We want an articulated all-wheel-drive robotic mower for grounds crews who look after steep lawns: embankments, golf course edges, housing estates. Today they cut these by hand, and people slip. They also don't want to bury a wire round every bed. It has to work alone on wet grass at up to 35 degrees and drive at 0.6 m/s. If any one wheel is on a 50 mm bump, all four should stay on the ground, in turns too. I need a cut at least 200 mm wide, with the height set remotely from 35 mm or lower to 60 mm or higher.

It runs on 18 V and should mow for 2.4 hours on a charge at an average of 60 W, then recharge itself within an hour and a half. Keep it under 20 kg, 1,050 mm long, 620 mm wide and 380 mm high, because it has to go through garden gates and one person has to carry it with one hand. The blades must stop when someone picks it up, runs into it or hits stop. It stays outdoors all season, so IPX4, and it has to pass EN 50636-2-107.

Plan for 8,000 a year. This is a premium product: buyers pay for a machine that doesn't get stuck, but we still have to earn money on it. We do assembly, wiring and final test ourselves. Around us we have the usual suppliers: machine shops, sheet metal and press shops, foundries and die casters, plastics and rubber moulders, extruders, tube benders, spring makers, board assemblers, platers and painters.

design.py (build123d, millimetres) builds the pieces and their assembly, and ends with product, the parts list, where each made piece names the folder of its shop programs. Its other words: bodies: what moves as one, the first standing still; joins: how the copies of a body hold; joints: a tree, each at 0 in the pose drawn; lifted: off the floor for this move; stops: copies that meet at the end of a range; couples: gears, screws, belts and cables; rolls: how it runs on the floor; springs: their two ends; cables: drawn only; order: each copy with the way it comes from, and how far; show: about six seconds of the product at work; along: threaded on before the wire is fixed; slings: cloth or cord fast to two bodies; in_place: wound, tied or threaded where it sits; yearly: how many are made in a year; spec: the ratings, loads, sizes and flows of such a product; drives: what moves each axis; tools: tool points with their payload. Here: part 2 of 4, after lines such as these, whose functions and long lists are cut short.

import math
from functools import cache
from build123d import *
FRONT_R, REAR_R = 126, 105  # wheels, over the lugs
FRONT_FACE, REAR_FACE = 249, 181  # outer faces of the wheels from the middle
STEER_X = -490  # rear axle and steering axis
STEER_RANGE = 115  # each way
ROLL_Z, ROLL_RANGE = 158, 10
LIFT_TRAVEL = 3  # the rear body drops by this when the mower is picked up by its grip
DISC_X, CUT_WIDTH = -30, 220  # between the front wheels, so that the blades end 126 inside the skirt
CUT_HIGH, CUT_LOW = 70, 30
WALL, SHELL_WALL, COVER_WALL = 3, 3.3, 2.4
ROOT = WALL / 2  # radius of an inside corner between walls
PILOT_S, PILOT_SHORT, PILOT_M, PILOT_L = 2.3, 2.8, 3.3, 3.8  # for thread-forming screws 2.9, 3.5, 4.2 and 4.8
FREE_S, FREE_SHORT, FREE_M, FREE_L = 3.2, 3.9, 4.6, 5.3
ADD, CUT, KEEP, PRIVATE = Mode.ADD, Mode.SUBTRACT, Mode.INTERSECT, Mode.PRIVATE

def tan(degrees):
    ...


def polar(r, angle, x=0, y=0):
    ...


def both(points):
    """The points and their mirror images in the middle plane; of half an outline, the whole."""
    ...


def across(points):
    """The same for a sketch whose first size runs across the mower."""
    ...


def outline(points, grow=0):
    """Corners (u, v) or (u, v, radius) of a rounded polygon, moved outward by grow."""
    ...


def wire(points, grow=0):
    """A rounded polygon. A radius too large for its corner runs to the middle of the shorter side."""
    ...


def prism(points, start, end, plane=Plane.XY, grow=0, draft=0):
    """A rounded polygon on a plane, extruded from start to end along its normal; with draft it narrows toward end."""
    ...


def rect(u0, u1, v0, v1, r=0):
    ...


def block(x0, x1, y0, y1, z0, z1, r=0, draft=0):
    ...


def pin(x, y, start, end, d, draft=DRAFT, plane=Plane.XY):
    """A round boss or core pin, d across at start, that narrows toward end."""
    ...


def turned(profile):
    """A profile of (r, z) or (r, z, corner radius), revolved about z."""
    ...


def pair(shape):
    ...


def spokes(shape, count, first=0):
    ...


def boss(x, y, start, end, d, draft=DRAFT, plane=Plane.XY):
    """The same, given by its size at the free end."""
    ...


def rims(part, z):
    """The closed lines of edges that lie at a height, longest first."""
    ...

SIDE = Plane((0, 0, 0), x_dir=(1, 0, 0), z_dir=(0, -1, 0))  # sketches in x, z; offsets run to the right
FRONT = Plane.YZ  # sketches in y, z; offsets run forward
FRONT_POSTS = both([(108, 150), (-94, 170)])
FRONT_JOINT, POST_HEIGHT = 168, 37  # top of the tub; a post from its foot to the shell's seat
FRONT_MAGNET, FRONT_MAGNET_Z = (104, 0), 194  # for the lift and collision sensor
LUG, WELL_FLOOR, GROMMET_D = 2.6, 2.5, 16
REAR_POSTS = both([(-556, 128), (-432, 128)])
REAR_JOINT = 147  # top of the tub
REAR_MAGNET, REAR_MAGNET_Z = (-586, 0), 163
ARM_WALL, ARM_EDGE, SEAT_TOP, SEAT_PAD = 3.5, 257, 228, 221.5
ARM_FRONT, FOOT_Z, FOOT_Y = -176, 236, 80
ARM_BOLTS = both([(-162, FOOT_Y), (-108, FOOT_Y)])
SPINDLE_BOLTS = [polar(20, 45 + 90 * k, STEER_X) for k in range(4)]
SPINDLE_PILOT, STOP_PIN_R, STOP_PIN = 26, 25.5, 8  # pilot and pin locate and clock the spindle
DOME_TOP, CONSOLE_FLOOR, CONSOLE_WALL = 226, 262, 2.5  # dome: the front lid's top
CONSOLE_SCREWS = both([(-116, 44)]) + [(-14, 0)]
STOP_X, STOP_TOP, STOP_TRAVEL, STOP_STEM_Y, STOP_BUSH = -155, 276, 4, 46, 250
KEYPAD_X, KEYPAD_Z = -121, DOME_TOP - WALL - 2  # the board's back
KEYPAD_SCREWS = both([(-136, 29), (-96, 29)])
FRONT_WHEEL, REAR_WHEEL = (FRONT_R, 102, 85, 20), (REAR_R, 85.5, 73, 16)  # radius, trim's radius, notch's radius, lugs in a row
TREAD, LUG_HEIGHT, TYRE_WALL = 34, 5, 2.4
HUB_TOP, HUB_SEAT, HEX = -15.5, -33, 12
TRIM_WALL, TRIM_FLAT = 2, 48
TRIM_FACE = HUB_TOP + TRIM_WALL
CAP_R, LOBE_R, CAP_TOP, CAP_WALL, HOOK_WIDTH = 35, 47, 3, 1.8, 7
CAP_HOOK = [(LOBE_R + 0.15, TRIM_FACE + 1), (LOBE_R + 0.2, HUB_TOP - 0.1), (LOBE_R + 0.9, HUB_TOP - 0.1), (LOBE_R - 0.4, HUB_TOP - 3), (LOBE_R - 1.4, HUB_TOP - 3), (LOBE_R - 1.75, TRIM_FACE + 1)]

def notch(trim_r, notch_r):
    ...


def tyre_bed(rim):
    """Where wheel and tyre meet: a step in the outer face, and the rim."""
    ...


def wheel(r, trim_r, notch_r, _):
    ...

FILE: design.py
def tyre(r, _, __, count):
    """An elastomer tread with two staggered rows of lugs, moulded over the wheel."""
    crown, half = r - LUG_HEIGHT, TREAD / 2
    lug = [(crown - 1.2, -3.7), (r, -2.2, 0.8), (r, 2.2, 0.8), (crown - 1.2, 3.7)]
    with BuildPart() as tyre:
        add(turned([*tyre_bed(crown - TYRE_WALL), (crown - 0.5, -TREAD), (crown, -half), (crown - 0.6, 0, 2.5)]))
        add(spokes(prism(lug, -half, -2.5, draft=1), count, 275) + spokes(prism(lug, -half, 1.5 - TREAD, draft=1), count, 275 + 180 / count))
    return tyre.part


def make_front_wheel():
    return wheel(*FRONT_WHEEL)


def make_rear_wheel():
    return wheel(*REAR_WHEEL)


def make_front_tyre():
    return tyre(*FRONT_WHEEL)


def make_rear_tyre():
    return tyre(*REAR_WHEEL)


def trim_pockets(r, depth):
    """Six triangular pockets with sloping walls."""
    def triangle(z, tip, round_tip, base):
        return Pos(0, 0, z - depth) * wire([(tip, 0, round_tip), (base, (tip - base) * tan(28), 2), (base, (base - tip) * tan(28), 2)], 0.6 * depth)
    pocket = Solid.make_loft([triangle(-17, 39, 3, 0.7 * r), triangle(3, 13, 11, 0.88 * r)], ruled=True)
    return spokes(pocket.fillet(TRIM_WALL / 2 + depth / 2, pocket.edges().group_by(Axis.Z)[0]), 6)


def trim(_, r, notch_r, __):
    with BuildPart() as room:
        add(turned([(0, HUB_TOP), (TRIM_FLAT + 0.4, HUB_TOP, 4), (r - 9.6, -TRIM_WALL, 8), (r - 2.2, -TRIM_WALL, 0.6), (r - 2, -30), (0, -30)]))
        add(trim_pockets(r, TRIM_WALL), mode=CUT)
        fillet(room.edges(Select.NEW), TRIM_WALL / 2)
    with BuildPart() as trim:
        add(turned([(0, TRIM_FACE), (TRIM_FLAT, TRIM_FACE), (r - 9.6, 0, 10), (r - 0.7, 0), (r - 0.1, -0.6), (r, -3.2), (r - 4, -3.2), (r - 5, -25), (0, -25)]))
        add(trim_pockets(r, 0), mode=CUT)
        add(room.part, mode=CUT)
        add([*spokes(prism(notch(r, notch_r), 1, -26, grow=0.2), 3, 90), *spokes(block(LOBE_R - 4, LOBE_R + 0.35, -HOOK_WIDTH / 2 - 0.3, HOOK_WIDTH / 2 + 0.3, -20, -5), 3, 30),
             pin(0, 0, -20, -5, 22.4, 0)], mode=CUT)
    return trim.part


def make_front_trim():
    return trim(*FRONT_WHEEL)


def make_rear_trim():
    return trim(*REAR_WHEEL)


def cap_body(depth):
    lobe = prism([(20, -20), (LOBE_R, -8.5, 4), (LOBE_R, 8.5, 4), (20, 20)], TRIM_FACE - depth, -3 - depth, grow=-depth, draft=3)
    return turned([(0, TRIM_FACE - depth), (CAP_R - depth, TRIM_FACE - depth), (CAP_R - 1 - depth, -2 - depth * 0.7, 2), (CAP_R - 9 - depth * 0.3, CAP_TOP - depth, 3), (0, CAP_TOP - depth)]) + spokes(lobe, 3, 30)


def make_hub_cap():
    """Each lobe's tip is slit free and ends in a hook."""
    with BuildPart() as cap:
        add(cap_body(0))
        add(cap_body(CAP_WALL), mode=CUT)
        add(spokes(prism(CAP_HOOK, -HOOK_WIDTH / 2 - 0.5, HOOK_WIDTH / 2 + 0.5, SIDE), 3, 30))
        add([s for slit in pair(block(LOBE_R - 3.5, LOBE_R + 2, HOOK_WIDTH / 2 - 0.2, HOOK_WIDTH / 2 + 1.2, 0, HUB_TOP - 4, draft=0.7)) for s in spokes(slit, 3, 30)], mode=CUT)
    return cap.part


# ---------------------------------------------------------------- wheel drives (z outward from the tub's pad)
DRIVE_LENGTH = 38  # from the pad to the wheel's seat
FRONT_PAD, REAR_PAD = FRONT_FACE + HUB_SEAT - DRIVE_LENGTH, REAR_FACE + HUB_SEAT - DRIVE_LENGTH
DRIVE_SCREWS = [(u, v) for u in (-27, 27) for v in (-27, 27)]
MOTOR_SCREWS = [polar(24.5, 90 * k) for k in range(4)]
FLANGE_SIZE, FLANGE_T, SNOUT, MOTOR_LENGTH = 68, 5, 36, 90
JOURNAL, BEARING_SEAT, SEAL_SEAT = 15.01, 32, 26  # bearings 6002, shaft seal 15 x 26 x 7
INNER_BEARING, OUTER_BEARING, BEARING_WIDTH = 2, 18.5, 9
SHAFT_START, HEX_END, SHAFT_END, SOCKET, SOCKET_DEPTH = 3, 57, 71.5, 8, 10
MOTOR_TAP, MOTOR_DRILL = 6, 8.5


def drill_hole(x, y, top, d, depth, angle=118):
    """A blind hole from above, with the drill's point."""
    return Pos(x, y, top) * turned([(0, 1), (d / 2, 1), (d / 2, -depth), (0, -depth - d / 2 / tan(angle / 2))])


def hexagon(flats):
    return [polar(flats / math.sqrt(3), 60 * k) for k in range(6)]


def drive_housing_body(stock=0):
    with BuildPart() as housing:
        add(prism(rect(-FLANGE_SIZE / 2, FLANGE_SIZE / 2, -FLANGE_SIZE / 2, FLANGE_SIZE / 2, 7), -stock, FLANGE_T, grow=stock * tan(2.5), draft=2.5))
        add([boss(0, 0, 4, SNOUT, 37.5, 1.5), *(boss(x, y, 4, 12, 7, 3) for x, y in MOTOR_SCREWS), *spokes(prism(rect(17, 24.5, -2.4, 2.4), 4, 11, draft=3), 4)])
        add([pin(x, y, FLANGE_T + 1, -1, FREE_L + 0.8, 3) for x, y in DRIVE_SCREWS], mode=CUT)
    return housing.part


def make_drive_housing():
    seat_end = OUTER_BEARING + BEARING_WIDTH
    with BuildPart() as housing:
        add(drive_housing_body())
        add(turned([(0, -1), (BEARING_SEAT / 2 + 1.5, -1), (BEARING_SEAT / 2, 0.5), (BEARING_SEAT / 2, seat_end), (SEAL_SEAT / 2, seat_end), (SEAL_SEAT / 2, SNOUT - 0.6), (SEAL_SEAT / 2 + 1.6, SNOUT + 1), (0, SNOUT + 1)]), mode=CUT)
        add([(drill_hole(x, y, 0, 2.5, MOTOR_DRILL + 0.5) + pin(x, y, 1, -MOTOR_TAP - 1, 3, 0)).mirror(Plane.XY) for x, y in MOTOR_SCREWS], mode=CUT)
    return housing.part


WHEEL_SHAFT = [(JOURNAL / 2 - 0.5, SHAFT_START), (JOURNAL / 2, SHAFT_START + 0.5), (JOURNAL / 2, INNER_BEARING + BEARING_WIDTH), (9.25, INNER_BEARING + BEARING_WIDTH), (9.25, OUTER_BEARING), (JOURNAL / 2, OUTER_BEARING),
               (JOURNAL / 2, DRIVE_LENGTH - 0.25), (7.25, DRIVE_LENGTH), (7.25, HEX_END - 1.25), (6, HEX_END), (5, HEX_END), (5, SHAFT_END - 1), (4, SHAFT_END)]


def make_wheel_shaft():
    """Hexagon for the wheel, M10 for its nut, and a hexagon socket for the gear motor."""
    with BuildPart() as shaft:
        add(turned([(0, SHAFT_START), *WHEEL_SHAFT, (0, SHAFT_END)]))
        add(pin(0, 0, DRIVE_LENGTH, HEX_END + 0.1, 20, 0) - prism(hexagon(HEX), DRIVE_LENGTH - 1, SHAFT_END), mode=CUT)
        add([prism(hexagon(SOCKET + 0.05), SHAFT_START - 1, SHAFT_START + SOCKET_DEPTH), drill_hole(0, 0, -SHAFT_START, SOCKET, SOCKET_DEPTH + 3).mirror(Plane.XY)], mode=CUT)
    return shaft.part


def make_wheel_motor():
    with BuildPart() as case:
        add(turned([(5.1, 0), (13.5, 0), (13.5, INNER_BEARING), (15.98, INNER_BEARING), (15.98, 0), (27.5, 0), (27.5, -3), (21, -3), (21, -45), (20, -45), (20, -47), (21, -47), (21, -83, 1), (18, -83), (18, -MOTOR_LENGTH, 2), (0, -MOTOR_LENGTH), (0, -12), (5.1, -12)]))
        add([pin(x, y, 1, -3, 3.4, 0) for x, y in MOTOR_SCREWS], mode=CUT)
    return case.part


def make_wheel_motor_output():
    with BuildPart() as output:
        add([pin(0, 0, -11.9, SHAFT_START - 0.5, 10.1, 0), prism(hexagon(SOCKET - 0.02), SHAFT_START - 0.5, SHAFT_START + SOCKET_DEPTH - 1)])
    return output.part


# ---------------------------------------------------------------- sealed chassis
FRONT_TUB, FRONT_FLOOR = both([(-216, 48, 20), (-186, 104, 30), (-62, 165, 30), (58, 165, 30), (150, 78, 24)]), 84
REAR_TUB, REAR_FLOOR = both([(-608, 62, 16), (-578, 97, 16), (-412, 97, 16), (-390, 66, 16)]), 62
TUB_DRAFT, RIM, CORD, CORD_LINE = 1.5, 7.6, 4, 2.6
FRONT_DECK, REAR_DECK, DECK_EDGE = 188, 157, 2.4
FRONT_DOME = both([(-208, 45, 16), (-181, 95, 20), (14, 95, 20), (64, 40, 20)])
REAR_DOME = rect(STEER_X - 64, STEER_X + 64, -68, 68, 24)
WING, WING_TOP, ROLL_PAD_Y = 56, ROLL_Z + 3, 50
REAR_DOME_TOP = WALL + ROLL_Z + (WING_TOP + 3 - ROLL_Z) * math.cos(math.radians(ROLL_RANGE)) + (ROLL_PAD_Y + 4.5) * math.sin(math.radians(ROLL_RANGE))
COLLAR_R, COLLAR_TOP = 41, 184
FOLLOWER_Y, FOLLOWER_TOP, FOLLOWER_WIDTH = 49.5, 205.5, 26  # two towers on the rear lid, for the roll cam
WELL_R, FRAME_Z = 62, 118
FRAME_SCREWS = [polar(67.5, 45 + 90 * k) for k in range(4)]
GUARD_SCREWS, GUARD_SEAT = [polar(74.5, 22.5 + 45 * k) for k in range(8)], FRONT_FLOOR - 2.5
BATTERY_X, BATTERY_SIZE = -152, (76, 150, 46)
BATTERY_Z = FRONT_FLOOR + WALL + 3
CLAMP_Y, CLAMP_Z = 86, 116
PAD_Y, PAD_TOP = 60, BATTERY_Z + BATTERY_SIZE[2] + 2  # 3 of foam, squeezed by a third
MAIN_X, MAIN_Z, MAIN_SIZE, MAIN_HOLES = 88, 104, (100, 150), [*both([(-45, 70), (45, 70)]), (-28, 2), (45, 0)]
REAR_BOARD_X, REAR_BOARD_Z, REAR_BOARD_SIZE, REAR_BOARD_HOLES = -574, 71, (50, 124), both([(-20, 57), (20, 57)])
SPREADER, SPREADER_T, SPREADER_WINDOW = both([(-600, 60, 8), (-574, 88, 8), (-456, 88, 8)]), 2, rect(-549, -527, -33, 33, 9)
HALL_SIZE, HALL_HOLES, HALL_SENSOR, HALL_PLUG, HALL_BOSS, BOARD_T = (18, 28), [(0, -9.5), (0, 9.5)], 6, -4, 6.2, 1.6  # sensor and plug lie on the board's x axis
BLOCK_X, BLOCK_SCREW_Y, BLOCK_FOOT = 48, 22, ROLL_Z - 2
# No cable passes a wall: each ends at a sealed socket. The main switch stands under the arm's hand hole, and each lid has a vent.
SOCKET_HOLE, SWITCH_HOLE, VENT_HOLE = 16.3, 12.3, 16
LOOM_SOCKET, POD_SOCKET, SHELL_SOCKET, MAIN_SWITCH, FRONT_VENT = (-189, 20, DOME_TOP), (-189, -6, DOME_TOP), (-56, 76, DOME_TOP), (-187, -36, DOME_TOP), (96, -56, FRONT_DECK)
CHARGE_SOCKET, REAR_VENT = (-580, 40, REAR_DECK), (-578, -44, REAR_DECK)


def rim_screws(plan, places):
    """Places on the left half of a tub's rim, each given by its side and its share of that side."""
    edge = outline(plan, RIM + 3.4)
    spots = [tuple(a + t * (b - a) for a, b in zip(edge[k - 1][:2], edge[k][:2])) for k, t in places]
    return [(round(x, 1), round(s * y, 1)) for x, y in spots for s in ((1,) if abs(y) < 1 else (1, -1))]


FRONT_LID_SCREWS = rim_screws(FRONT_TUB, [(0, 0.5), (1, 0.45), (2, 0.42), (3, 0.14), (3, 0.87), (4, 0.75), (5, 0.5)])
REAR_LID_SCREWS = rim_screws(REAR_TUB, [(0, 0.5), (1, 0.5), (2, 0.27), (2, 0.77), (4, 0.25)])


def pad_plane(x, z):
    """Sketches about a drive's axis; offsets run to the left."""
    return Plane((x, 0, z), x_dir=(1, 0, 0), z_dir=(0, 1, 0))


def tub_shell(plan, floor, joint, screws, posts):
    """Wall, floor, rim with the cord's groove, screw bosses and outriggers for the posts."""
    with BuildPart() as tub:
        add(prism(plan, joint, floor, draft=TUB_DRAFT))
        fillet(tub.edges().group_by(Axis.Z)[0], 5)
        add(prism(plan, joint, joint - 6, grow=RIM, draft=TUB_DRAFT))
        fillet(rims(tub, joint - 6)[1].edges(), ROOT)
        add([pin(x, y, joint, joint - 14, 9) for x, y in screws])
        for x, y in posts:
            side = math.copysign(1, y)
            add([prism(rect(x - 12, x + 12, y + side * 12, y - side * 50, 8), joint, joint - 3.5, draft=TUB_DRAFT),
                 *(prism(rect(x + u - 1.2, x + u + 1.2, y + side * 4, y - side * 49), joint - 3, joint - 16, draft=1) for u in (-9, 9))])
        with BuildPart(mode=PRIVATE) as room:
            add(prism(plan, joint + 1, floor + WALL, grow=-WALL, draft=TUB_DRAFT))
            fillet(room.edges().group_by(Axis.Z)[0], 2)
        with BuildPart(mode=PRIVATE) as groove:
            add(prism(plan, joint + 1, joint - 3, grow=2 * CORD_LINE + 0.1, draft=1.5))
            add(prism(plan, joint - 4, joint + 2, grow=0.1, draft=1.5), mode=CUT)
            fillet(groove.edges().group_by(Axis.Z)[0], CORD / 4)
        add([room.part, groove.part, *(pin(x, y, joint + 1, joint - 11.5, PILOT_M + 0.1, 0.5) for x, y in screws), *(pin(x, y, joint + 1, joint - 5, FREE_M + 0.1, 0.5) for x, y in posts)], mode=CUT)
    return tub.part


def floor_ribs(plan, floor, xs, ys, keep_off):
    ribs = [prism(rect(x - 1, x + 1, -200, 200), floor + 2, floor + WALL + 3, draft=2) for x in xs] + [prism(rect(-700, 200, y - 1, y + 1), floor + 2, floor + WALL + 3, draft=2) for y in ys]
    return (ribs[0] + ribs[1:] & prism(plan, floor, floor + 9, grow=-4)) - keep_off


def drive_pads(blank, plan, x, z, face, joint):
    """The two pads that the drives are screwed to, each with its O-ring's groove."""
    at, wall = pad_plane(x, z), max(p[1] for p in plan) - 2.7
    pad = [boss(0, 0, wall, face, 65, 1, at), *(boss(u, v, wall, face, 9.4, 1, at) for u, v in DRIVE_SCREWS),
           *(prism([(u * 0.8 - 0.9 * u / 27, v * 0.8 + 0.9 * v / 27), (u - 0.9 * u / 27, v + 0.9 * v / 27), (u + 0.9 * u / 27, v - 0.9 * v / 27), (u * 0.8 + 0.9 * u / 27, v * 0.8 - 0.9 * v / 27)], wall, face - 1, at, draft=1) for u, v in DRIVE_SCREWS)]
    holes = [pin(0, 0, face + 1, face - 22, 56.1, 0.6, at), at * turned(rect(28.9, 31.4, face - 1.5, face + 1, 0.5)),
             *(pin(u, v, face + 1, face - 12.5, PILOT_L + 0.1, 0.5, at) for u, v in DRIVE_SCREWS)]
    with BuildPart() as tub:
        add(blank)
        add(pair((pad[0] + pad[1:]) - prism(plan, joint, joint - 100, grow=-1.5, draft=TUB_DRAFT)))
        add([s for hole in holes for s in pair(hole)], mode=CUT)
    return tub.part


def front_tub_blank():
    top = FRONT_FLOOR + WALL
    long, wide, _ = BATTERY_SIZE
    towers = [*((DISC_X + x, y, FRAME_Z) for x, y in FRAME_SCREWS), *((BATTERY_X, y, CLAMP_Z) for y in (-CLAMP_Y, CLAMP_Y))]
    bosses = [*((*at, 8.4, PILOT_M) for at in towers), *((MAIN_X + x, y, MAIN_Z, 6, PILOT_S) for x, y in MAIN_HOLES)]
    bay = rect(BATTERY_X - long / 2, BATTERY_X + long / 2, -wide / 2, wide / 2, 5)
    with BuildPart() as tub:
        add(tub_shell(FRONT_TUB, FRONT_FLOOR, FRONT_JOINT, FRONT_LID_SCREWS, FRONT_POSTS))
        add(boss(DISC_X, 0, top - 1, FRAME_Z, 2 * WELL_R + 6))
        fillet(tub.edges(Select.NEW), ROOT)
        add(floor_ribs(FRONT_TUB, FRONT_FLOOR, (-176, -128, 62, 104), (-112, -40, 40, 112), pin(DISC_X, 0, 80, 100, 2 * WELL_R + 3, 0)))
        add([*(boss(x, y, top - 1, z, d) for x, y, z, d, _ in bosses), *(boss(DISC_X + x, y, top - 1, top + 12, 8.4) for x, y in GUARD_SCREWS),
             prism(bay, top - 1, top + 16, grow=2.7, draft=1) - prism(bay, top + 17, top - 2, grow=0.7, draft=1)])
        add([boss(DISC_X, 0, FRONT_FLOOR - 1, FRAME_Z + 1, 2 * WELL_R), *(pin(x, y, z + 1, z - 11, pilot + 0.1, 0.5) for x, y, z, _, pilot in bosses),
             *(boss(x, y, FRONT_FLOOR - 1, z - 13.5, 4.2) for x, y, z in towers),
             *(pin(DISC_X + x, y, FRONT_FLOOR - 1, FRONT_FLOOR + 12, PILOT_M + 0.1, 0.5) for x, y in GUARD_SCREWS)], mode=CUT)
    return tub.part


def make_front_tub():
    with BuildPart() as tub:
        add(drive_pads(front_tub_blank(), FRONT_TUB, 0, FRONT_R, FRONT_PAD, FRONT_JOINT))
    return tub.part


def rear_tub_blank():
    top, towers = REAR_FLOOR + WALL, [(STEER_X + u, v) for u in (-BLOCK_X, BLOCK_X) for v in (-BLOCK_SCREW_Y, BLOCK_SCREW_Y)]
    with BuildPart() as tub:
        add(tub_shell(REAR_TUB, REAR_FLOOR, REAR_JOINT, REAR_LID_SCREWS, REAR_POSTS))
        add([boss(x, y, top - 1, BLOCK_FOOT - 15, 14) for x, y in towers])
        fillet(tub.edges(Select.NEW), ROOT)
        add(floor_ribs(REAR_TUB, REAR_FLOOR, (-453, -416), (-70, 0, 70), block(-620, -453, -100, 100, 60, 80)))
        add([*(boss(x, y, BLOCK_FOOT - 16, BLOCK_FOOT, 9.6) for x, y in towers),
             *(prism(rect(STEER_X + u - 1.9, STEER_X + u + 1.9, -BLOCK_SCREW_Y, BLOCK_SCREW_Y), top - 1, BLOCK_FOOT - 62, draft=0.7) for u in (-BLOCK_X, BLOCK_X)),
             *(boss(REAR_BOARD_X + x, y, top - 1, REAR_BOARD_Z, 6) for x, y in REAR_BOARD_HOLES)])
        add([*(boss(x, y, REAR_FLOOR - 1, BLOCK_FOOT - 18, 8.2) for x, y in towers), *(pin(x, y, BLOCK_FOOT + 1, BLOCK_FOOT - 14, PILOT_L + 0.1, 0.5) for x, y in towers),
             *(pin(REAR_BOARD_X + x, y, REAR_BOARD_Z + 1, REAR_BOARD_Z - 7, PILOT_S + 0.1, 0.5) for x, y in REAR_BOARD_HOLES)], mode=CUT)
    return tub.part


def make_rear_tub():
    with BuildPart() as tub:
        add(drive_pads(rear_tub_blank(), REAR_TUB, STEER_X, REAR_R, REAR_PAD, REAR_JOINT))
    return tub.part


def lid_shell(plan, joint, screws, deck, dome, dome_top, sensor, holes):
    """Flange, locating lip, deck and dome, with bosses for a Hall board and holes for sockets and vent."""
    hall = [(sensor[0] + HALL_SENSOR + x, sensor[1] + y) for x, y in HALL_HOLES]
    with BuildPart() as lid:
        add([prism(plan, joint, joint + WALL, grow=RIM, draft=TUB_DRAFT), prism(plan, joint + 1, deck, grow=-3.3, draft=TUB_DRAFT), prism(dome, deck - 1, dome_top, draft=2)])
        fillet(lid.edges().group_by(Axis.Z)[-1], 4)
        fillet(rims(lid, deck)[0].edges(), DECK_EDGE)
        fillet(rims(lid, deck)[1].edges() + rims(lid, joint + WALL)[1].edges(), ROOT)
        add([prism(plan, joint + 1, joint - 2.5, grow=-3.4, draft=4), *(pin(x, y, joint, joint + WALL, 10) for x, y in screws)])
        with BuildPart(mode=PRIVATE) as room:
            add([prism(plan, joint - 3, deck - WALL, grow=-6, draft=TUB_DRAFT), prism(dome, deck - 4, dome_top - WALL, grow=-2.9, draft=2)])
            fillet(rims(room, deck - WALL)[1].edges(), DECK_EDGE)
            fillet(rims(room, deck - WALL)[0].edges() + room.edges().group_by(Axis.Z)[-1], ROOT)
        add(room.part, mode=CUT)
        add([boss(x, y, deck - 2, deck - WALL - HALL_BOSS, 6) for x, y in hall])
        add([*(pin(x, y, joint + 4, joint - 1, FREE_M + 0.1, 0.5) for x, y in screws), *(pin(x, y, deck - WALL - HALL_BOSS - 1, deck - 2.2, PILOT_S + 0.1, 0.5) for x, y in hall),
             *(pin(x, y, z + 1, z - 4, d, 0.5) for (x, y, z), d in holes)], mode=CUT)
    return lid.part


def make_front_lid():
    """Gussets lead the arm's load into the wall, two ribs back the stop button, and one keeps the height gears on their shafts."""
    under = DOME_TOP - 2
    slope = prism([(FOOT_Y - 7, under + 1), (FOOT_Y - 7, under - 3), (FOOT_Y + 14, under - 23), (FOOT_Y + 14, under + 1)], -200, 0, FRONT)
    gussets = [prism(rect(x - 1.3, x + 1.3, FOOT_Y - 5, FOOT_Y + 12.8), under, under - 24, draft=0.7) & slope for x, _ in ARM_BOLTS[:2]]
    backing = prism(rect(STOP_X - 10, STOP_X + 10, 54.5, 57.5), under, CONSOLE_FLOOR - CONSOLE_WALL - 0.1, draft=0.8)
    holes = [*((at, SOCKET_HOLE) for at in (LOOM_SOCKET, POD_SOCKET, SHELL_SOCKET)), (MAIN_SWITCH, SWITCH_HOLE), (FRONT_VENT, VENT_HOLE)]
    with BuildPart() as lid:
        add(lid_shell(FRONT_TUB, FRONT_JOINT, FRONT_LID_SCREWS, FRONT_DECK, FRONT_DOME, DOME_TOP, FRONT_MAGNET, holes))
        add([*(boss(x, y, DOME_TOP - 1, FOOT_Z, 13.6) for x, y in ARM_BOLTS), *(boss(x, y, DOME_TOP - 1, DOME_TOP + 10, 8.4) for x, y in CONSOLE_SCREWS),
             *(boss(x, y, under, DOME_TOP - 5, 12) for x, y in ARM_BOLTS), *(s for rib in (*gussets, backing) for s in pair(rib)),
             prism(rect(DISC_X + SCREW_X - 6, DISC_X + HEIGHT_MOTOR_X + 6, -1.3, 1.3), under, SCREW_END + 0.8, draft=1),
             *(boss(x, y, under, z, 6.4) for x, y in KEYPAD_SCREWS for z in (KEYPAD_Z, KEYPAD_Z + 9))])
        add([*(pin(x, y, FOOT_Z + 1, FOOT_Z - 12, 7, 0) for x, y in ARM_BOLTS), *(pin(x, y, DOME_TOP + 11, DOME_TOP - 1.2, PILOT_M + 0.1, 0.5) for x, y in CONSOLE_SCREWS),
             *(pin(x, y, KEYPAD_Z - 1, KEYPAD_Z + 7, PILOT_S + 0.1, 0.5) for x, y in KEYPAD_SCREWS)], mode=CUT)
    return lid.part


def make_rear_lid():
    y, root, half = FOLLOWER_Y, REAR_DOME_TOP - 1, FOLLOWER_WIDTH / 2
    slope = prism([(y, root), (y, FOLLOWER_TOP - 1), (y + 2.5, FOLLOWER_TOP - 1), (y + 13, root + 1.5), (y + 13, root)], STEER_X - 20, STEER_X + 20, FRONT)
    gussets = [prism(rect(STEER_X + u - 1.5, STEER_X + u + 1.5, y + 1, y + 15), root, FOLLOWER_TOP, draft=0.7) & slope for u in (2.5 - half, 0, half - 2.5)]
    tower = prism(rect(STEER_X - half, STEER_X + half, y - 0.4, y + 3.6, 1), root, FOLLOWER_TOP, draft=0.7) + gussets
    with BuildPart() as lid:
        add(lid_shell(REAR_TUB, REAR_JOINT, REAR_LID_SCREWS, REAR_DECK, REAR_DOME, REAR_DOME_TOP, REAR_MAGNET, [(CHARGE_SOCKET, SOCKET_HOLE), (REAR_VENT, VENT_HOLE)]))
        add(boss(STEER_X, 0, root, COLLAR_TOP, 2 * COLLAR_R + 5.6, 0.6))
        fillet(rims(lid, REAR_DOME_TOP)[1].edges(), 1)  # the boot comes down to it
        add(pair(tower))
        add(boss(STEER_X, 0, 165, COLLAR_TOP + 1, 2 * COLLAR_R), mode=CUT)
    return lid.part


SPREADER_HOLES = [(REAR_BOARD_X + x, y, 6.6) for x, y in REAR_BOARD_HOLES]
SPREADER_TOP = REAR_FLOOR + WALL + SPREADER_T


def make_heat_spreader():
    """It is bonded to the rear tub's floor, and takes the heat of the two wheel drivers through soft pads."""
    with BuildPart() as plate:
        add(prism(SPREADER, 0, SPREADER_T))
        add([prism(SPREADER_WINDOW, -1, 3), *(pin(x, y, -1, 3, d, 0) for x, y, d in SPREADER_HOLES)], mode=CUT)
    return plate.part


def make_thermal_pad():
    with BuildPart() as pad:
        add(block(-15, 15, -10, 10, 0, 5))
    return pad.part


def cord(plan):
    path = wire(plan, CORD_LINE)
    with BuildPart() as seal:
        with BuildSketch(Plane(path @ 0, z_dir=path % 0)):
            Circle(CORD / 2)
        sweep(path=path)
    return seal.part


def make_front_cord():
    return cord(FRONT_TUB)


def make_rear_cord():
    return cord(REAR_TUB)


def make_battery():
    long, wide, high = BATTERY_SIZE
    with BuildPart() as battery:
        add(block(-long / 2, long / 2, -wide / 2, wide / 2, 0, high, 6))
        fillet(battery.edges().group_by(Axis.Z)[-1], 3)
    return battery.part


def make_battery_pad():
    with BuildPart() as pad:
        add(block(-10, 10, -10, 10, -3, 0))
    return pad.part


def make_battery_clamp():
    half, top = BATTERY_SIZE[1] / 2 + 0.8, PAD_TOP - CLAMP_Z
    with BuildPart() as clamp:
        add(prism(across([(half - 0.5, top, 2), (half + 1, 0), (CLAMP_Y + 7, 0), (CLAMP_Y + 7, WALL), (half + 3.8, WALL, 1), (half + 2.4, top + WALL, 5)]), -20, 20, FRONT))
        add(prism(rect(-17, 17, -CLAMP_Y - 6, CLAMP_Y + 6, 5), -1, 30, draft=4), mode=KEEP)
        add([prism(rect(x - 1, x + 1, -68, 68), top + 2, top + 6, draft=2) for x in (-10, 10)])
        add([pin(0, y, 4, -1, FREE_M + 0.1, 0.5) for y in (-CLAMP_Y, CLAMP_Y)], mode=CUT)
    return clamp.part


# Sprung posts: a foot, a coil spring that bends in a collision, and a head that snaps into the shell's grommet. The spring is twisted open and pressed onto their spigots.
POST_SPRING = (1.6, 11.9, 3, POST_HEIGHT - 8)  # wire, outside, from, to
POST_TIGHT = 0.3  # holds when the mower is lifted by a shell, with the coil to +-0.15 (EN 15800 grade 1) and the spigots to +-0.05
SPIGOT_R = (POST_SPRING[1] + POST_TIGHT) / 2 - POST_SPRING[0]
GROMMET_BORE, GROMMET_LIP = 8, 2.5


def make_post_foot():
    with BuildPart() as foot:
        add(turned([(1.75, 0), (9, 0), (8.9, 3), (SPIGOT_R, 3), (SPIGOT_R, 10.5), (3.9, 11.5), (1.62, 11.5)]))
    return foot.part

def post_head_blank():
    collar, neck = POST_SPRING[3], POST_HEIGHT + GROMMET_LIP
    with BuildPart() as head:
        add(turned([(0, collar - 8), (3.9, collar - 8), (SPIGOT_R, collar - 7), (SPIGOT_R, collar), (7, collar), (7, collar + 2.5), (3.9, collar + 2.5), (3.9, neck), (4.7, neck + 0.5), (4.7, neck + 2.2, 3), (2.9, neck + 5.5), (0, neck + 5.5)]))
    return head.part


def post_head_core():
    return pin(0, 0, POST_SPRING[3] - 9, POST_HEIGHT + 5, 4.2, 0.6)


def make_post_head():
    with BuildPart() as head:
        add(post_head_blank())
        add(post_head_core(), mode=CUT)
    return head.part


def grommet_for(bore, hole=GROMMET_D, wall=WALL, lip=GROMMET_LIP):
    """The top of the wall is z = 0; the smaller, upper lip is pushed through it."""
    r = hole / 2
    with BuildPart() as grommet:
        add(turned([(0, -wall - lip), (r + 2, -wall - lip, 1), (r + 2, -wall), (r, -wall), (r, 0), (r + 1.7, 0), (r + 1.7, lip, 1), (0, lip)]))
        add(pin(0, 0, lip + 1, -wall - lip - 1, bore, 0), mode=CUT)
    return grommet.part


# Circular connectors M12 x 1 to IEC 61076-2. A socket's flange seats on z = 0 over an O-ring 1.5, squeezed by a fifth; its contacts aren't drawn
SOCKET_FACE, SOCKET_TAIL, PLUG_REACH, PLUG_BEND, PLUG_ARM, SEAL_GROOVE = 10, 9, 8.5, 22, 32, (2, 1.2)
SPINDLE_THREAD, SPINDLE_SOCKET_FACE = 20, 4


def make_panel_socket():
    """M16 x 1.5, fitted from behind."""
    wide, deep = SEAL_GROOVE
    with BuildPart() as socket:
        add(turned([(0, -SOCKET_TAIL), (8, -SOCKET_TAIL), (8, -3), (11, -3), (11, 0), (8 + wide, 0), (8 + wide, -deep), (8, -deep), (8, SOCKET_FACE - 0.4), (7.6, SOCKET_FACE), (0, SOCKET_FACE)]))
        add(pin(0, 0, SOCKET_FACE + 1, SOCKET_FACE - 9, 12, 0), mode=CUT)
    return socket.part


def make_spindle_socket():
    """M20 x 1.5, screwed in from the front."""
    (wide, deep), r = SEAL_GROOVE, SPINDLE_THREAD / 2
    with BuildPart() as socket:
        add(turned([(0, -8), (r, -8), (r, deep), (r + wide, deep), (r + wide, 0), (12.6, 0), (12.6, SPINDLE_SOCKET_FACE), (0, SPINDLE_SOCKET_FACE)]))
        add([pin(0, 0, SPINDLE_SOCKET_FACE + 1, SPINDLE_SOCKET_FACE - 9, 12, 0), *pair(block(-13, 13, 11, 13, 2, 5))], mode=CUT)
    return socket.part


def make_cable_plug():
    """Angled, and moulded onto its cable, which leaves along x."""
    with BuildPart() as plug:
        add(turned([(0, 0), (5.6, 0), (6, 0.4), (6, PLUG_REACH), (7.5, PLUG_REACH), (7.5, 14), (6.6, 14), (6.6, PLUG_BEND + 6.6, 4), (0, PLUG_BEND + 6.6)]))
        add(pin(0, PLUG_BEND, 0, PLUG_ARM, 12, 2.5, FRONT))
    return plug.part


def panel_nut(d, flats):
    with BuildPart() as nut:
        add(prism(hexagon(flats), 0, 3))
        add(pin(0, 0, -1, 4, d, 0), mode=CUT)
    return nut.part


SWITCH_PIVOT, SWITCH_THROW, SWITCH_TABS = 7.8, 26, -28


def make_main_switch():
    wide, deep = SEAL_GROOVE
    with BuildPart() as switch:
        add([block(-9, 9, -14.5, 14.5, -20, 0, 1.5), pin(0, 0, 0, 12, 12, 0), *pair(block(-3.2, 3.2, 4.4, 5.2, SWITCH_TABS, -20))])
        add([Pos(0, 0, -deep) * ring(12, 12 + 2 * wide, deep), pin(0, 0, 3.4, 13, 8.7, 0)], mode=CUT)
    return switch.part


def make_main_switch_lever():
    """About its pivot."""
    with BuildPart() as lever:
        Sphere(4.3)
        add(turned([(0, 0), (2, 0), (3, 21.5, 2.5), (0, 21.5)]))
    return lever.part


# ---------------------------------------------------------------- steering and roll joint (about the steering axis)
KNUCKLE_LOW, KNUCKLE_TOP, KNUCKLE_R, STOP_LUG_TOP = 140, 201, 28.5, 207
LOWER_BEARING, UPPER_BEARING, STEER_BEARING = 144, 177, (25, 47, 12)  # 6005
TRUNNION, ROLL_PIN, ROLL_PIN_SEAT, ROLL_PIN_DEPTH, ROLL_PIN_LENGTH = 39.8, 12, 11.96, 13, 28
SPINDLE_END, SPINDLE_FLANGE, SPINDLE_TOP, SPINDLE_BORE, SPINDLE_NECK, SPINDLE_TAP = 133, 213, SEAT_PAD + 3, 18.5, 30, 11  # the bore passes the loom's inner plug
KNUCKLE_MOUTH = [(STEER_BEARING[1] / 2 + 0.6, KNUCKLE_TOP - 0.5), (STEER_BEARING[1] / 2 + 1, 215), (0, 215)]  # as cast
ANGLE_BOARD_X, ANGLE_BOARD_Z, MAGNET_SEAT, MAGNET_TOP = -28, 132, 22, 139
OUTER_CLIP, INNER_CLIP, CLIP_T = (49.5, 1.85), (23.9, 1.3), 1.75  # grooves for circlips DIN 472 47 and DIN 471 25
# The greased outer rings slide in the knuckle, between its shoulder and the upper circlip. A spring under the lower circlip holds them down with 24 N, more than a slope pulls.
# Picked up by the grip, the rear body hangs on it with 50 N and drops; the angle magnet's field at its sensor then falls by a quarter or more.
STEER_SEAT, LIFT_SPRING = STEER_BEARING[1] + 0.04, (2.5, 45, 19)  # wire, outside, fitted length
BORE_CLIPS = (LOWER_BEARING + STEER_BEARING[2] + LIFT_SPRING[2], UPPER_BEARING + STEER_BEARING[2] + LIFT_TRAVEL)
# In a turn one rear fender passes under the arm. An eccentric cam then meets that side's tower, and ends the roll toward the arm at 5 degrees or more; running straight, the roll is free.
CAM_R, CAM_OFFSET, CAM_T = 35.5, 9.5, 5


def knuckle_body():
    r, half_lug = KNUCKLE_R, 180 - STEER_RANGE - math.degrees(math.asin(STOP_PIN / 2 / STOP_PIN_R))
    with BuildPart() as knuckle:
        add([pin(0, 0, ROLL_Z, STOP_LUG_TOP, 2 * r, 1.2), pin(0, 0, ROLL_Z, KNUCKLE_LOW, 2 * r, 1.5)])
        add(prism([(0, 0), polar(50, half_lug - 180), (0, -50), (50, -50), (50, 50), (0, 50), polar(50, 180 - half_lug)], STOP_LUG_TOP + 1, KNUCKLE_TOP, grow=0.3, draft=2.5), mode=CUT)
        add([pin(0, ROLL_Z, -TRUNNION, TRUNNION, 21, 0, FRONT), *(prism(rect(-8, 8, -WING, WING, 2.5), ROLL_Z, z, draft=3) for z in (WING_TOP, 2 * ROLL_Z - WING_TOP)),
             *(boss(ANGLE_BOARD_X + x, y, ROLL_Z, ANGLE_BOARD_Z + BOARD_T, 6, 1.5) for x, y in HALL_HOLES)])
        add([pin(ANGLE_BOARD_X + x, y, ANGLE_BOARD_Z + 1, ANGLE_BOARD_Z + 8.6, PILOT_S + 0.3, 2) for x, y in HALL_HOLES], mode=CUT)
    return knuckle.part


def make_knuckle():
    seat = STEER_SEAT / 2
    with BuildPart() as knuckle:
        add(knuckle_body())
        add(turned([(0, 120), (20.5, 120), (20.5, LOWER_BEARING), (seat, LOWER_BEARING), (seat, KNUCKLE_TOP - 1.5), *KNUCKLE_MOUTH]), mode=CUT)
        add([pin(0, 0, z + CLIP_T, z + CLIP_T - OUTER_CLIP[1], OUTER_CLIP[0], 0) for z in BORE_CLIPS], mode=CUT)
        add([pin(0, ROLL_Z, end * (TRUNNION + 1), end * (TRUNNION - ROLL_PIN_DEPTH), ROLL_PIN_SEAT, 0, FRONT) for end in (-1, 1)], mode=CUT)
    return knuckle.part


SPINDLE_STEM = [(MAGNET_SEAT / 2 - 0.5, SPINDLE_END), (MAGNET_SEAT / 2, SPINDLE_END + 0.5), (MAGNET_SEAT / 2, MAGNET_TOP), (12, MAGNET_TOP), (12.5, MAGNET_TOP + 0.5), (12.5, UPPER_BEARING + STEER_BEARING[2]),
                (SPINDLE_NECK / 2 - 0.8, UPPER_BEARING + STEER_BEARING[2]), (SPINDLE_NECK / 2, UPPER_BEARING + STEER_BEARING[2] + 2), (SPINDLE_NECK / 2, SPINDLE_FLANGE), (32, SPINDLE_FLANGE), (32.5, SPINDLE_FLANGE + 0.5)]
SPINDLE_HEAD = [(32.5, SEAT_PAD - 0.5), (32, SEAT_PAD), (SPINDLE_PILOT / 2, SEAT_PAD), (SPINDLE_PILOT / 2, SPINDLE_TOP - 0.4), (SPINDLE_PILOT / 2 - 0.4, SPINDLE_TOP)]
FLANGE_HOLE = 5.5


def make_spindle():
    with BuildPart() as spindle:
        add(turned([(SPINDLE_BORE / 2, SPINDLE_END), *SPINDLE_STEM, *SPINDLE_HEAD, (SPINDLE_BORE / 2, SPINDLE_TOP)]))
        add([Pos(0, 0, LOWER_BEARING - INNER_CLIP[1]) * ring(INNER_CLIP[0], 26, INNER_CLIP[1]), pin(0, 0, SPINDLE_TOP + 1, SPINDLE_TOP - SPINDLE_TAP, SPINDLE_THREAD, 0)], mode=CUT)
        add([*(pin(x - STEER_X, y, SEAT_PAD + 1, SPINDLE_FLANGE - 1, FLANGE_HOLE, 0) for x, y in SPINDLE_BOLTS), pin(STOP_PIN_R, 0, SEAT_PAD + 1, SPINDLE_FLANGE - 1, STOP_PIN - 0.02, 0)], mode=CUT)
    return spindle.part


CAM_HOLES = [(0, SPINDLE_NECK + 0.5), (STOP_PIN_R, STOP_PIN + 0.3)]


def make_roll_cam():
    """It lies under the spindle's flange, and is the nut of its four bolts."""
    with BuildPart() as cam:
        with BuildSketch():
            with Locations((CAM_OFFSET, 0)):
                Circle(CAM_R)
            for x, d in CAM_HOLES:
                with Locations((x, 0)):
                    Circle(d / 2, mode=CUT)
            with Locations(*((x - STEER_X, y) for x, y in SPINDLE_BOLTS)):
                Circle(2.5, mode=CUT)
        extrude(amount=CAM_T)
    return cam.part


def make_lift_spring():
    wire_d, outside, fitted = LIFT_SPRING
    return ring(outside - 2 * wire_d, outside, fitted)


def ring(bore, outside, width):
    with BuildPart() as ring:
        with BuildSketch():
            Circle(outside / 2)
            Circle(bore / 2, mode=CUT)
        extrude(amount=width)
    return ring.part


def make_bearing_spacer():
    return ring(26, 30, UPPER_BEARING - LOWER_BEARING - STEER_BEARING[2])


def roll_block_blank():
    """About the roll axis, which is z."""
    with BuildPart() as roll_block:
        add([pin(0, 0, -7, 7, 22), prism(rect(-BLOCK_SCREW_Y - 7, BLOCK_SCREW_Y + 7, -2, 2, 1), -7, 7)])
        add(turned([(0, -8), (8.5, -8), (7, -6.5), (7, 8), (0, 8)]), mode=CUT)
    return roll_block.part


def roll_block_holes():
    return [pin(u, 0, -3, 20, FREE_L, 0, SIDE.rotated((0, 0, 180))) for u in (-BLOCK_SCREW_Y, BLOCK_SCREW_Y)]


def make_roll_block():
    with BuildPart() as roll_block:
        add(roll_block_blank())
        add(roll_block_holes(), mode=CUT)
    return roll_block.part


BOOT_SKIRT, BOOT_LIP, BOOT_WALL = COLLAR_R + 1.8, KNUCKLE_R - 1.7, 3  # inside, before they are stretched on


def make_boot():
    """Its skirt is tied to the lid's collar, its lip is stretched over the knuckle; the fold between lets them roll."""
    r, k, t = BOOT_SKIRT, BOOT_LIP, BOOT_WALL
    with BuildPart() as boot:
        add(turned([(r, COLLAR_TOP - 6.5), (r + t + 0.1, COLLAR_TOP - 6.5), (r + t, COLLAR_TOP), (r + 1.5, COLLAR_TOP + 2), (r + 1.3, 197, 3.6), (r - 6.2, 197, 3.6), (r - 6.8, 188.6, 1.4), (k + t + 0.1, 188.6, 1.4), (k + t, 198),
                    (k, 198), (k + 0.1, 187), (r - 5.2, 187, 3), (r - 4.6, 195.4, 2), (r - 0.3, 195.4, 2)]))
    return boot.part


def cable_tie(r):
    with BuildPart() as tie:
        add([ring(2 * r, 2 * r + 2.6, 4.8), block(r + 0.6, r + 5, -3, 3, 0, 4.8, 1)])
    return tie.part


# ---------------------------------------------------------------- cutting unit (about the disc's axis, at the top of its travel)
TRAVEL = CUT_HIGH - CUT_LOW
CUP_FLOOR, CUP_R, CUP_SEAL_R, BRIDGE_Z = 102, 36, 27, 196
SCREW_X, SCREW_PITCH, NUT_Z, NUT_LENGTH = 46, 1.25, 176, 10
RODS, ROD_D, GUIDE_BORE, GUIDE_LOW, BUSH_LENGTH = both([(SCREW_X, 22)]), 8, 10, 166, 10  # in one plane with the screw, so that its force can't cock the slide
CUP_GROOVE = (34, CUP_FLOOR + 2, CUP_FLOOR + 9)  # radius, from, to: it takes the bellows' collar
MODULE, PINION_TEETH, GEAR_TEETH, GEAR_Z = 1, 17, 33, 203
HEIGHT_MOTOR_X = SCREW_X + MODULE * (PINION_TEETH + GEAR_TEETH) / 2
COLUMNS, HOME_MAGNET = both([(36, 41)]), polar(40, 80)
BLADE_MOTOR_SCREWS = [polar(22, 120 * k) for k in range(3)]
HUB_FLANGE, HUB_END, SKID_BEARING, STUB_END = 84, 99, 69, 69.2
DISC_SCREWS = [polar(16.5, 60 + 120 * k) for k in range(3)]
BLADES, PIVOT_R, BLADE_SIZE, BLADE_HOLE, BLADE_THREAD = 5, 84, (35, 18, 0.6), 6, 6
BLADE_REACH = math.sqrt((CUT_WIDTH / 2) ** 2 - (BLADE_SIZE[1] / 2) ** 2) - PIVOT_R
PIVOTS = [polar(PIVOT_R, 360 * k / BLADES) for k in range(BLADES)]
DISC_R, DISC_Z, SKID_R, SKID_Z, SKID_T = 98, CUT_HIGH + 1.4, 96, 63.5, 2
SKID_SCREWS = [polar(16, 120 * k) for k in range(3)]
SKID_WINDOWS = [polar(PIVOT_R, 60 + 120 * k) for k in range(3)]


def lead_in(x, y, z, way, d, size=0.6):
    """A chamfer at the mouth of a hole that starts at z and runs up (+1) or down (-1)."""
    return pin(x, y, z - way, z + way * (size + 0.5), d + 2 * size + 2, 45)


def motor_cup_blank():
    lugs = [*((x, y, 15.4, GUIDE_LOW) for x, y in RODS), (SCREW_X, 0, 15, NUT_Z), (*HOME_MAGNET, 10, BRIDGE_Z - 10)]
    step = CUP_GROOVE[2] + 3
    with BuildPart() as cup:
        add([pin(0, 0, BRIDGE_Z, CUP_FLOOR, 2 * CUP_R, 0.5), *(pin(x, y, BRIDGE_Z, z, d, 0.6) for x, y, d, z in lugs),
             *(prism(rect(25.5, x, y - 2, y + 2), BRIDGE_Z, GUIDE_LOW + 2, draft=0.6) for x, y in RODS),
             prism(rect(30, SCREW_X, -2, 2), BRIDGE_Z, NUT_Z + 2, draft=0.6), prism(rect(SCREW_X - 2, SCREW_X + 2, RODS[1][1], RODS[0][1]), BRIDGE_Z, NUT_Z + 2, draft=0.6)])
        add([pin(0, 0, BRIDGE_Z + 1, step, 2 * CUP_R - 6, 0.5), pin(0, 0, step + 1, CUP_FLOOR + WALL, 62.2, 0.5), pin(0, 0, CUP_FLOOR + 4, CUP_FLOOR - 1, 20.1, 0.5), *(pin(x, y, CUP_FLOOR + 4, CUP_FLOOR - 1, 4.5, 0) for x, y in BLADE_MOTOR_SCREWS),
             *(hole for x, y in RODS for hole in (pin(x, y, BRIDGE_Z + 1, GUIDE_LOW - 1, GUIDE_BORE - 0.3, 0.6), lead_in(x, y, BRIDGE_Z, -1, GUIDE_BORE), lead_in(x, y, GUIDE_LOW, 1, GUIDE_BORE))),
             pin(*HOME_MAGNET, BRIDGE_Z + 1, BRIDGE_Z - 3, 6.05, 0), pin(*HOME_MAGNET, BRIDGE_Z - 2, BRIDGE_Z - 8, 4.4),
             pin(SCREW_X, 0, NUT_Z - 1, NUT_Z + NUT_LENGTH + 1, 9, 0), boss(SCREW_X, 0, BRIDGE_Z + 1, NUT_Z + NUT_LENGTH, 10), lead_in(SCREW_X, 0, NUT_Z, 1, 9, 0.4),
             Pos(0, 0, CUP_FLOOR + WALL - 1.5) * ring(2 * CUP_SEAL_R - 2.7, 2 * CUP_SEAL_R + 2.7, 2)], mode=CUT)
    return cup.part


def motor_cup_moulding():
    r, low, top = CUP_GROOVE
    with BuildPart() as cup:
        add(motor_cup_blank())
        add(Pos(0, 0, low) * ring(2 * r, 2 * CUP_R + 2, top - low), mode=CUT)
    return cup.part


def make_motor_cup():
    with BuildPart() as cup:
        add(motor_cup_moulding())
        add([pin(x, y, BRIDGE_Z + 1, GUIDE_LOW - 1, GUIDE_BORE, 0) for x, y in RODS], mode=CUT)
    return cup.part


def make_height_frame():
    top, seat = FRAME_Z + WALL, GUIDE_LOW - TRAVEL
    with BuildPart() as frame:
        add([pin(0, 0, FRAME_Z, top, 2 * WELL_R + 7), *(pin(x, y, FRAME_Z, top, 14) for x, y in FRAME_SCREWS), *(boss(x, y, top - 1, seat, 14) for x, y in RODS), boss(SCREW_X, 0, top - 1, seat, 11),
             *(boss(x, y, top - 1, BRIDGE_Z - 13, 12) for x, y in COLUMNS), *(boss(x, y, BRIDGE_Z - 14, BRIDGE_Z, 8.4) for x, y in COLUMNS)])
        add([pin(0, 0, top + 1, FRAME_Z - 1, 2 * CUP_R + 2), *(pin(x, y, top + 1, FRAME_Z - 1, FREE_M + 0.1, 0.5) for x, y in FRAME_SCREWS),
             *(hole for x, y in RODS for hole in (pin(x, y, seat + 1, FRAME_Z + 2, ROD_D - 0.08, 0), lead_in(x, y, seat, -1, ROD_D))), pin(SCREW_X, 0, seat + 1, FRAME_Z + 1.5, 5.2, 0), lead_in(SCREW_X, 0, seat, -1, 5.2, 0.3),
             *(boss(x, y, FRAME_Z - 1, BRIDGE_Z - 16, 7) for x, y in COLUMNS), *(pin(x, y, BRIDGE_Z + 1, BRIDGE_Z - 12, PILOT_M + 0.1, 0.5) for x, y in COLUMNS)], mode=CUT)
    return frame.part


def make_height_bridge():
    """One rod locates it; the other's seat is a short slot, which takes up the scatter of the pitch."""
    top, hall = BRIDGE_Z + WALL, [(HOME_MAGNET[0] - HALL_SENSOR + x, HOME_MAGNET[1] + y) for x, y in HALL_HOLES]
    plan = [(20, -49, 6), (48, -49, 8), (HEIGHT_MOTOR_X + 15, -13, 8), (HEIGHT_MOTOR_X + 15, 13, 8), (46, 54, 8), (-6, 54, 5), (-6, 24, 5), (20, 18, 6)]
    (_, left), (_, right), seat = *RODS, ROD_D / 2 + 0.05
    slot = prism(rect(SCREW_X - seat, SCREW_X + seat, right - seat - 0.3, right + seat + 0.3, seat), BRIDGE_Z - 1, top + 1.5)
    with BuildPart() as bridge:
        add([prism(plan, BRIDGE_Z, top, draft=2), *(boss(x, y, top - 1, GEAR_Z - 0.7, 13) for x, y in RODS), boss(SCREW_X, 0, top - 1, GEAR_Z - 0.5, 11), *(boss(x, y, top - 1, top + HALL_BOSS, 6) for x, y in hall),
             prism(rect(23, 25, -46, 46), top - 1, top + 7, draft=1.5)])
        add([pin(SCREW_X, left, BRIDGE_Z - 1, top + 1.5, 2 * seat, 0), slot, *(lead_in(x, y, BRIDGE_Z, 1, ROD_D + 0.4) for x, y in RODS),
             pin(SCREW_X, 0, BRIDGE_Z - 1, GEAR_Z, 5.2, 0), lead_in(SCREW_X, 0, BRIDGE_Z, 1, 5.2, 0.3), pin(HEIGHT_MOTOR_X, 0, BRIDGE_Z - 1, top + 1, 7.1, 0), lead_in(HEIGHT_MOTOR_X, 0, BRIDGE_Z, 1, 7.1, 0.4),
             *(pin(HEIGHT_MOTOR_X, y, BRIDGE_Z - 1, top + 1, 3.4, 0) for y in (-8.5, 8.5)), *(pin(x, y, top + 1, BRIDGE_Z - 1, FREE_M + 0.1, 0.5) for x, y in COLUMNS),
             *(pin(x, y, top + HALL_BOSS + 1, top - 1, PILOT_S + 0.1, 0.5) for x, y in hall)], mode=CUT)
    return bridge.part


SCREW_LOW, SCREW_HIGH, SCREW_END, SCREW_FLAT = GUIDE_LOW - TRAVEL, BRIDGE_Z - 0.2, GEAR_Z + 7, 2
LEAD_SCREW = [(2.1, SCREW_LOW - 5.5), (2.48, SCREW_LOW - 5.1), (2.48, SCREW_LOW), (3.3, SCREW_LOW), (4, SCREW_LOW + 0.7), (4, SCREW_HIGH - 0.7), (3.3, SCREW_HIGH), (2.48, SCREW_HIGH), (2.48, SCREW_END - 0.4), (2.1, SCREW_END)]


def make_lead_screw():
    """M8: it holds the cup without power."""
    with BuildPart() as screw:
        add(turned([(0, LEAD_SCREW[0][1]), *LEAD_SCREW, (0, SCREW_END)]))
        add(block(SCREW_FLAT, 5, -5, 5, GEAR_Z, SCREW_END + 1), mode=CUT)
    return screw.part


def gear(teeth, bore, flat, backlash=0.15):
    """An involute spur gear with a hub and a flatted bore; a tooth points along x."""
    pitch = MODULE * teeth / 2
    base, root, tip = pitch * math.cos(math.radians(20)), pitch - 1.25 * MODULE, pitch + MODULE
    involute = lambda r: math.degrees(math.tan(a := math.acos(min(base / r, 1))) - a)
    half = lambda r: 90 / teeth - math.degrees(backlash / 2 / pitch) + involute(pitch) - involute(r)
    with BuildPart() as wheel:
        with BuildSketch():
            with BuildLine():
                for k in range(teeth):
                    a = 360 * k / teeth
                    flank = (base, pitch, tip)
                    rise, fall = ([polar(r, a + s * half(r)) for r in flank] for s in (-1, 1))
                    Line(polar(root, a - half(base)), rise[0])
                    ThreePointArc(rise)
                    Line(rise[-1], fall[-1])
                    ThreePointArc(fall)
                    Polyline(fall[0], polar(root, a + half(base)), polar(root, a + 360 / teeth - half(base)))
            make_face()
        extrude(amount=4.4)
        add(boss(0, 0, 4, 7, bore + 4.6))
        add(pin(0, 0, -1, 8, bore, 0) - block(flat, 5, -5, 5, -2, 9), mode=CUT)
    return wheel.part


def make_pinion():
    return gear(PINION_TEETH, 3.9, 1.46)


def make_screw_gear():
    return gear(GEAR_TEETH, 4.86, SCREW_FLAT - 0.04)


def make_height_motor():
    with BuildPart() as case:
        add(turned([(2.05, 2.5), (3.5, 2.5), (3.5, 0), (12.5, 0), (12.5, -21), (12.2, -21), (12.2, -50, 1), (0, -50), (0, -6), (2.05, -6)]))
        add([pin(0, y, 1, -6, 3, 0) for y in (-8.5, 8.5)], mode=CUT)
    return case.part


def make_height_motor_shaft():
    with BuildPart() as shaft:
        add(pin(0, 0, -5.9, SCREW_END - BRIDGE_Z, 4, 0) - block(1.5, 3, -3, 3, GEAR_Z - BRIDGE_Z, 20))
    return shaft.part


def make_blade_motor():
    with BuildPart() as case:
        add(turned([(4.05, -2), (9.95, -2), (9.95, 0), (30, 0, 1), (30, 60, 3), (12, 60), (12, 64, 1), (0, 64), (0, 30), (4.05, 30)]))
        add([pin(x, y, -1, 7, 4, 0) for x, y in BLADE_MOTOR_SCREWS], mode=CUT)
    return case.part


HUB_BORE_DEPTH, SET_SCREW_Z, HUB_PASSAGE, SHAFT_TAP = 12, 94, 4.3, 13
BLADE_SHAFT_END = HUB_END - HUB_BORE_DEPTH - CUP_FLOOR - WALL


def make_blade_motor_shaft():
    """With a flat, and M4 in its end."""
    low = BLADE_SHAFT_END
    with BuildPart() as shaft:
        add(turned([(2, low), (3.5, low), (3.99, low + 0.6), (3.99, 29.9), (0, 29.9), (0, low + SHAFT_TAP), (2, low + SHAFT_TAP)]))
        add(block(3.4, 5, -5, 5, -30, -7), mode=CUT)
    return shaft.part


DISC_HUB = [(3.6, STUB_END), (4, STUB_END + 0.4), (4, SKID_BEARING + 10), (5.2, SKID_BEARING + 10), (5.2, HUB_FLANGE - 3.5), (6, HUB_FLANGE - 3), (6, HUB_FLANGE), (21.5, HUB_FLANGE), (22, HUB_FLANGE + 0.5),
            (22, HUB_FLANGE + 4.5), (21.5, HUB_FLANGE + 5), (10, HUB_FLANGE + 5), (10, HUB_END - 0.5), (9.5, HUB_END)]


def make_disc_hub():
    """The skid bearings' screw passes through it, and draws the floor of its bore against the motor's shaft; the set screw takes the torque."""
    with BuildPart() as hub:
        add(turned([(0, STUB_END), *DISC_HUB, (0, HUB_END)]))
        add([pin(0, 0, HUB_END + 1, HUB_END - HUB_BORE_DEPTH, 8, 0), pin(0, 0, STUB_END - 1, HUB_END, HUB_PASSAGE, 0),
             *(pin(x, y, HUB_FLANGE - 1, HUB_FLANGE + 6, 4, 0) for x, y in DISC_SCREWS), pin(0, SET_SCREW_Z, 2, 11, 4, 0, FRONT)], mode=CUT)
    return hub.part


def make_blade_disc():
    with BuildPart() as disc:
        add(turned([(6.05, HUB_FLANGE - 3), (28, HUB_FLANGE - 3, 8), (56, DISC_Z, 16), (DISC_R, DISC_Z), (DISC_R - 0.2, DISC_Z + 5.5), (DISC_R - 2.4, DISC_Z + 5.5), (DISC_R - 2.6, DISC_Z + 3), (56.5, DISC_Z + 3, 13), (28.5, HUB_FLANGE, 11), (6.05, HUB_FLANGE)]))
        add([boss(x, y, DISC_Z + 2, DISC_Z + BLADE_THREAD, 10) for x, y in PIVOTS])
        add([*(pin(x, y, DISC_Z - 1, DISC_Z + 8, 5, 0) for x, y in PIVOTS), *(pin(x, y, HUB_FLANGE - 4, HUB_FLANGE + 1, 4.5, 0) for x, y in DISC_SCREWS)], mode=CUT)
    return disc.part


BLADE_BEVEL = 20
BLADE_PLAN = [(BLADE_REACH - BLADE_SIZE[0], -BLADE_SIZE[1] / 2, 4), (BLADE_REACH, -BLADE_SIZE[1] / 2, 0.5), (BLADE_REACH, BLADE_SIZE[1] / 2, 0.5), (BLADE_REACH - BLADE_SIZE[0], BLADE_SIZE[1] / 2, 4)]


def make_blade():
    """Both long edges cut, as the disc turns both ways."""
    _, wide, t = BLADE_SIZE
    with BuildPart() as blade:
        add(prism(BLADE_PLAN, 0, t))
        add([pin(0, 0, -1, 2, BLADE_HOLE, 0), *pair(prism([(wide / 2, 0.05), (wide / 2 + 1, 0.05), (wide / 2 + 1, 1.05), (wide / 2 - 1 / tan(BLADE_BEVEL), 1.05)], -20, 40, FRONT))], mode=CUT)
    return blade.part


BLADE_SCREW_RELIEF = 1.1
BLADE_SCREW = [(0, -3.4), (4, -3.4), (4.5, -2.9), (4.5, -1.4), (2.8, -1.4), (2.8, 0), (1.5, 0), (1.5, BLADE_SCREW_RELIEF), (2, BLADE_SCREW_RELIEF), (2, BLADE_THREAD - 0.5), (1.5, BLADE_THREAD), (0, BLADE_THREAD)]
BLADE_SCREW_SLOT = (1.2, -3.4, -2.3)


def make_blade_screw():
    """An M4 shoulder screw; its shoulder seats on z = 0."""
    wide, start, end = BLADE_SCREW_SLOT
    with BuildPart() as screw:
        add(turned(BLADE_SCREW))
        add(block(-6, 6, -wide / 2, wide / 2, start - 1, end), mode=CUT)
    return screw.part


SKID_SEAT = 15.96  # bearings 688, pressed in


def skid_housing_blank():
    low, top = SKID_Z + SKID_T, SKID_BEARING + 10
    with BuildPart() as housing:
        add([turned([(8.5, low), (20.5, low), (20.4, low + 2.5), (11.2, low + 2.5), (11, top + 1.4), (6.9, top + 1.4), (6.9, top), (7.6, top), (7.8, low + 0.7)]), *(boss(x, y, low + 2, low + 9.5, 6) for x, y in SKID_SCREWS)])
        add([pin(x, y, low - 1, low + 10.5, PILOT_S + 0.1, 0.5) for x, y in SKID_SCREWS], mode=CUT)
    return housing.part


def make_skid_housing():
    with BuildPart() as housing:
        add(skid_housing_blank())
        add(pin(0, 0, SKID_Z, SKID_BEARING + 10, SKID_SEAT, 0), mode=CUT)
    return housing.part


SKID_BORE, SKID_WINDOW = 16.2, 12


def make_skid_plate():
    with BuildPart() as plate:
        with BuildSketch():
            Circle(SKID_R)
            Circle(SKID_BORE / 2, mode=CUT)
            with Locations(*SKID_SCREWS):
                Circle(FREE_S / 2, mode=CUT)
            with Locations(*SKID_WINDOWS):
                Circle(SKID_WINDOW / 2, mode=CUT)
        extrude(amount=SKID_T)
    return plate.part


def make_skid_cover():
    with BuildPart() as cover:
        add(turned([(0, SKID_Z - 2), (21, SKID_Z - 2, 1), (22, SKID_Z), (7.95, SKID_Z), (7.9, SKID_BEARING), (6.7, SKID_BEARING), (6.6, SKID_Z - 0.4), (0, SKID_Z - 0.4)]))
        add([pin(x, y, SKID_Z - 3, SKID_Z + 1, FREE_S, 0) for x, y in SKID_SCREWS], mode=CUT)
    return cover.part


BELLOWS_FLANGE, BELLOWS_COLLAR = (68.5, 1.7), 3.2  # radius and thickness; wall of the collar


def make_bellows():
    """A rolling bellows. The guard presses the bead on its flange against the tub, and a tie holds its collar in the cup's groove."""
    (edge, thick), (r, start, end), crown = BELLOWS_FLANGE, CUP_GROOVE, FRAME_Z - 1
    low, bead, inside, outside = FRONT_FLOOR - thick, edge - 2.5, r - 0.3, r + BELLOWS_COLLAR
    with BuildPart() as bellows:
        add(turned([(WELL_R - 2.6, low), (edge, low), (edge - 0.1, FRONT_FLOOR), (bead + 1.2, FRONT_FLOOR), (bead, FRONT_FLOOR + 0.7, 0.8), (bead - 1.2, FRONT_FLOOR), (WELL_R - 1.2, FRONT_FLOOR),
                    (WELL_R - 2.2, crown, 7), (CUP_R + 0.2, crown, 5), (CUP_R, end - 0.2), (inside + 0.1, end - 0.2), (inside, start + 0.2), (outside, start + 0.2), (outside + 0.1, end - 1),
                    (CUP_R + 1.6, crown - 1.4, 3.6), (WELL_R - 3.6, crown - 1.4, 5.6)]))
    return bellows.part
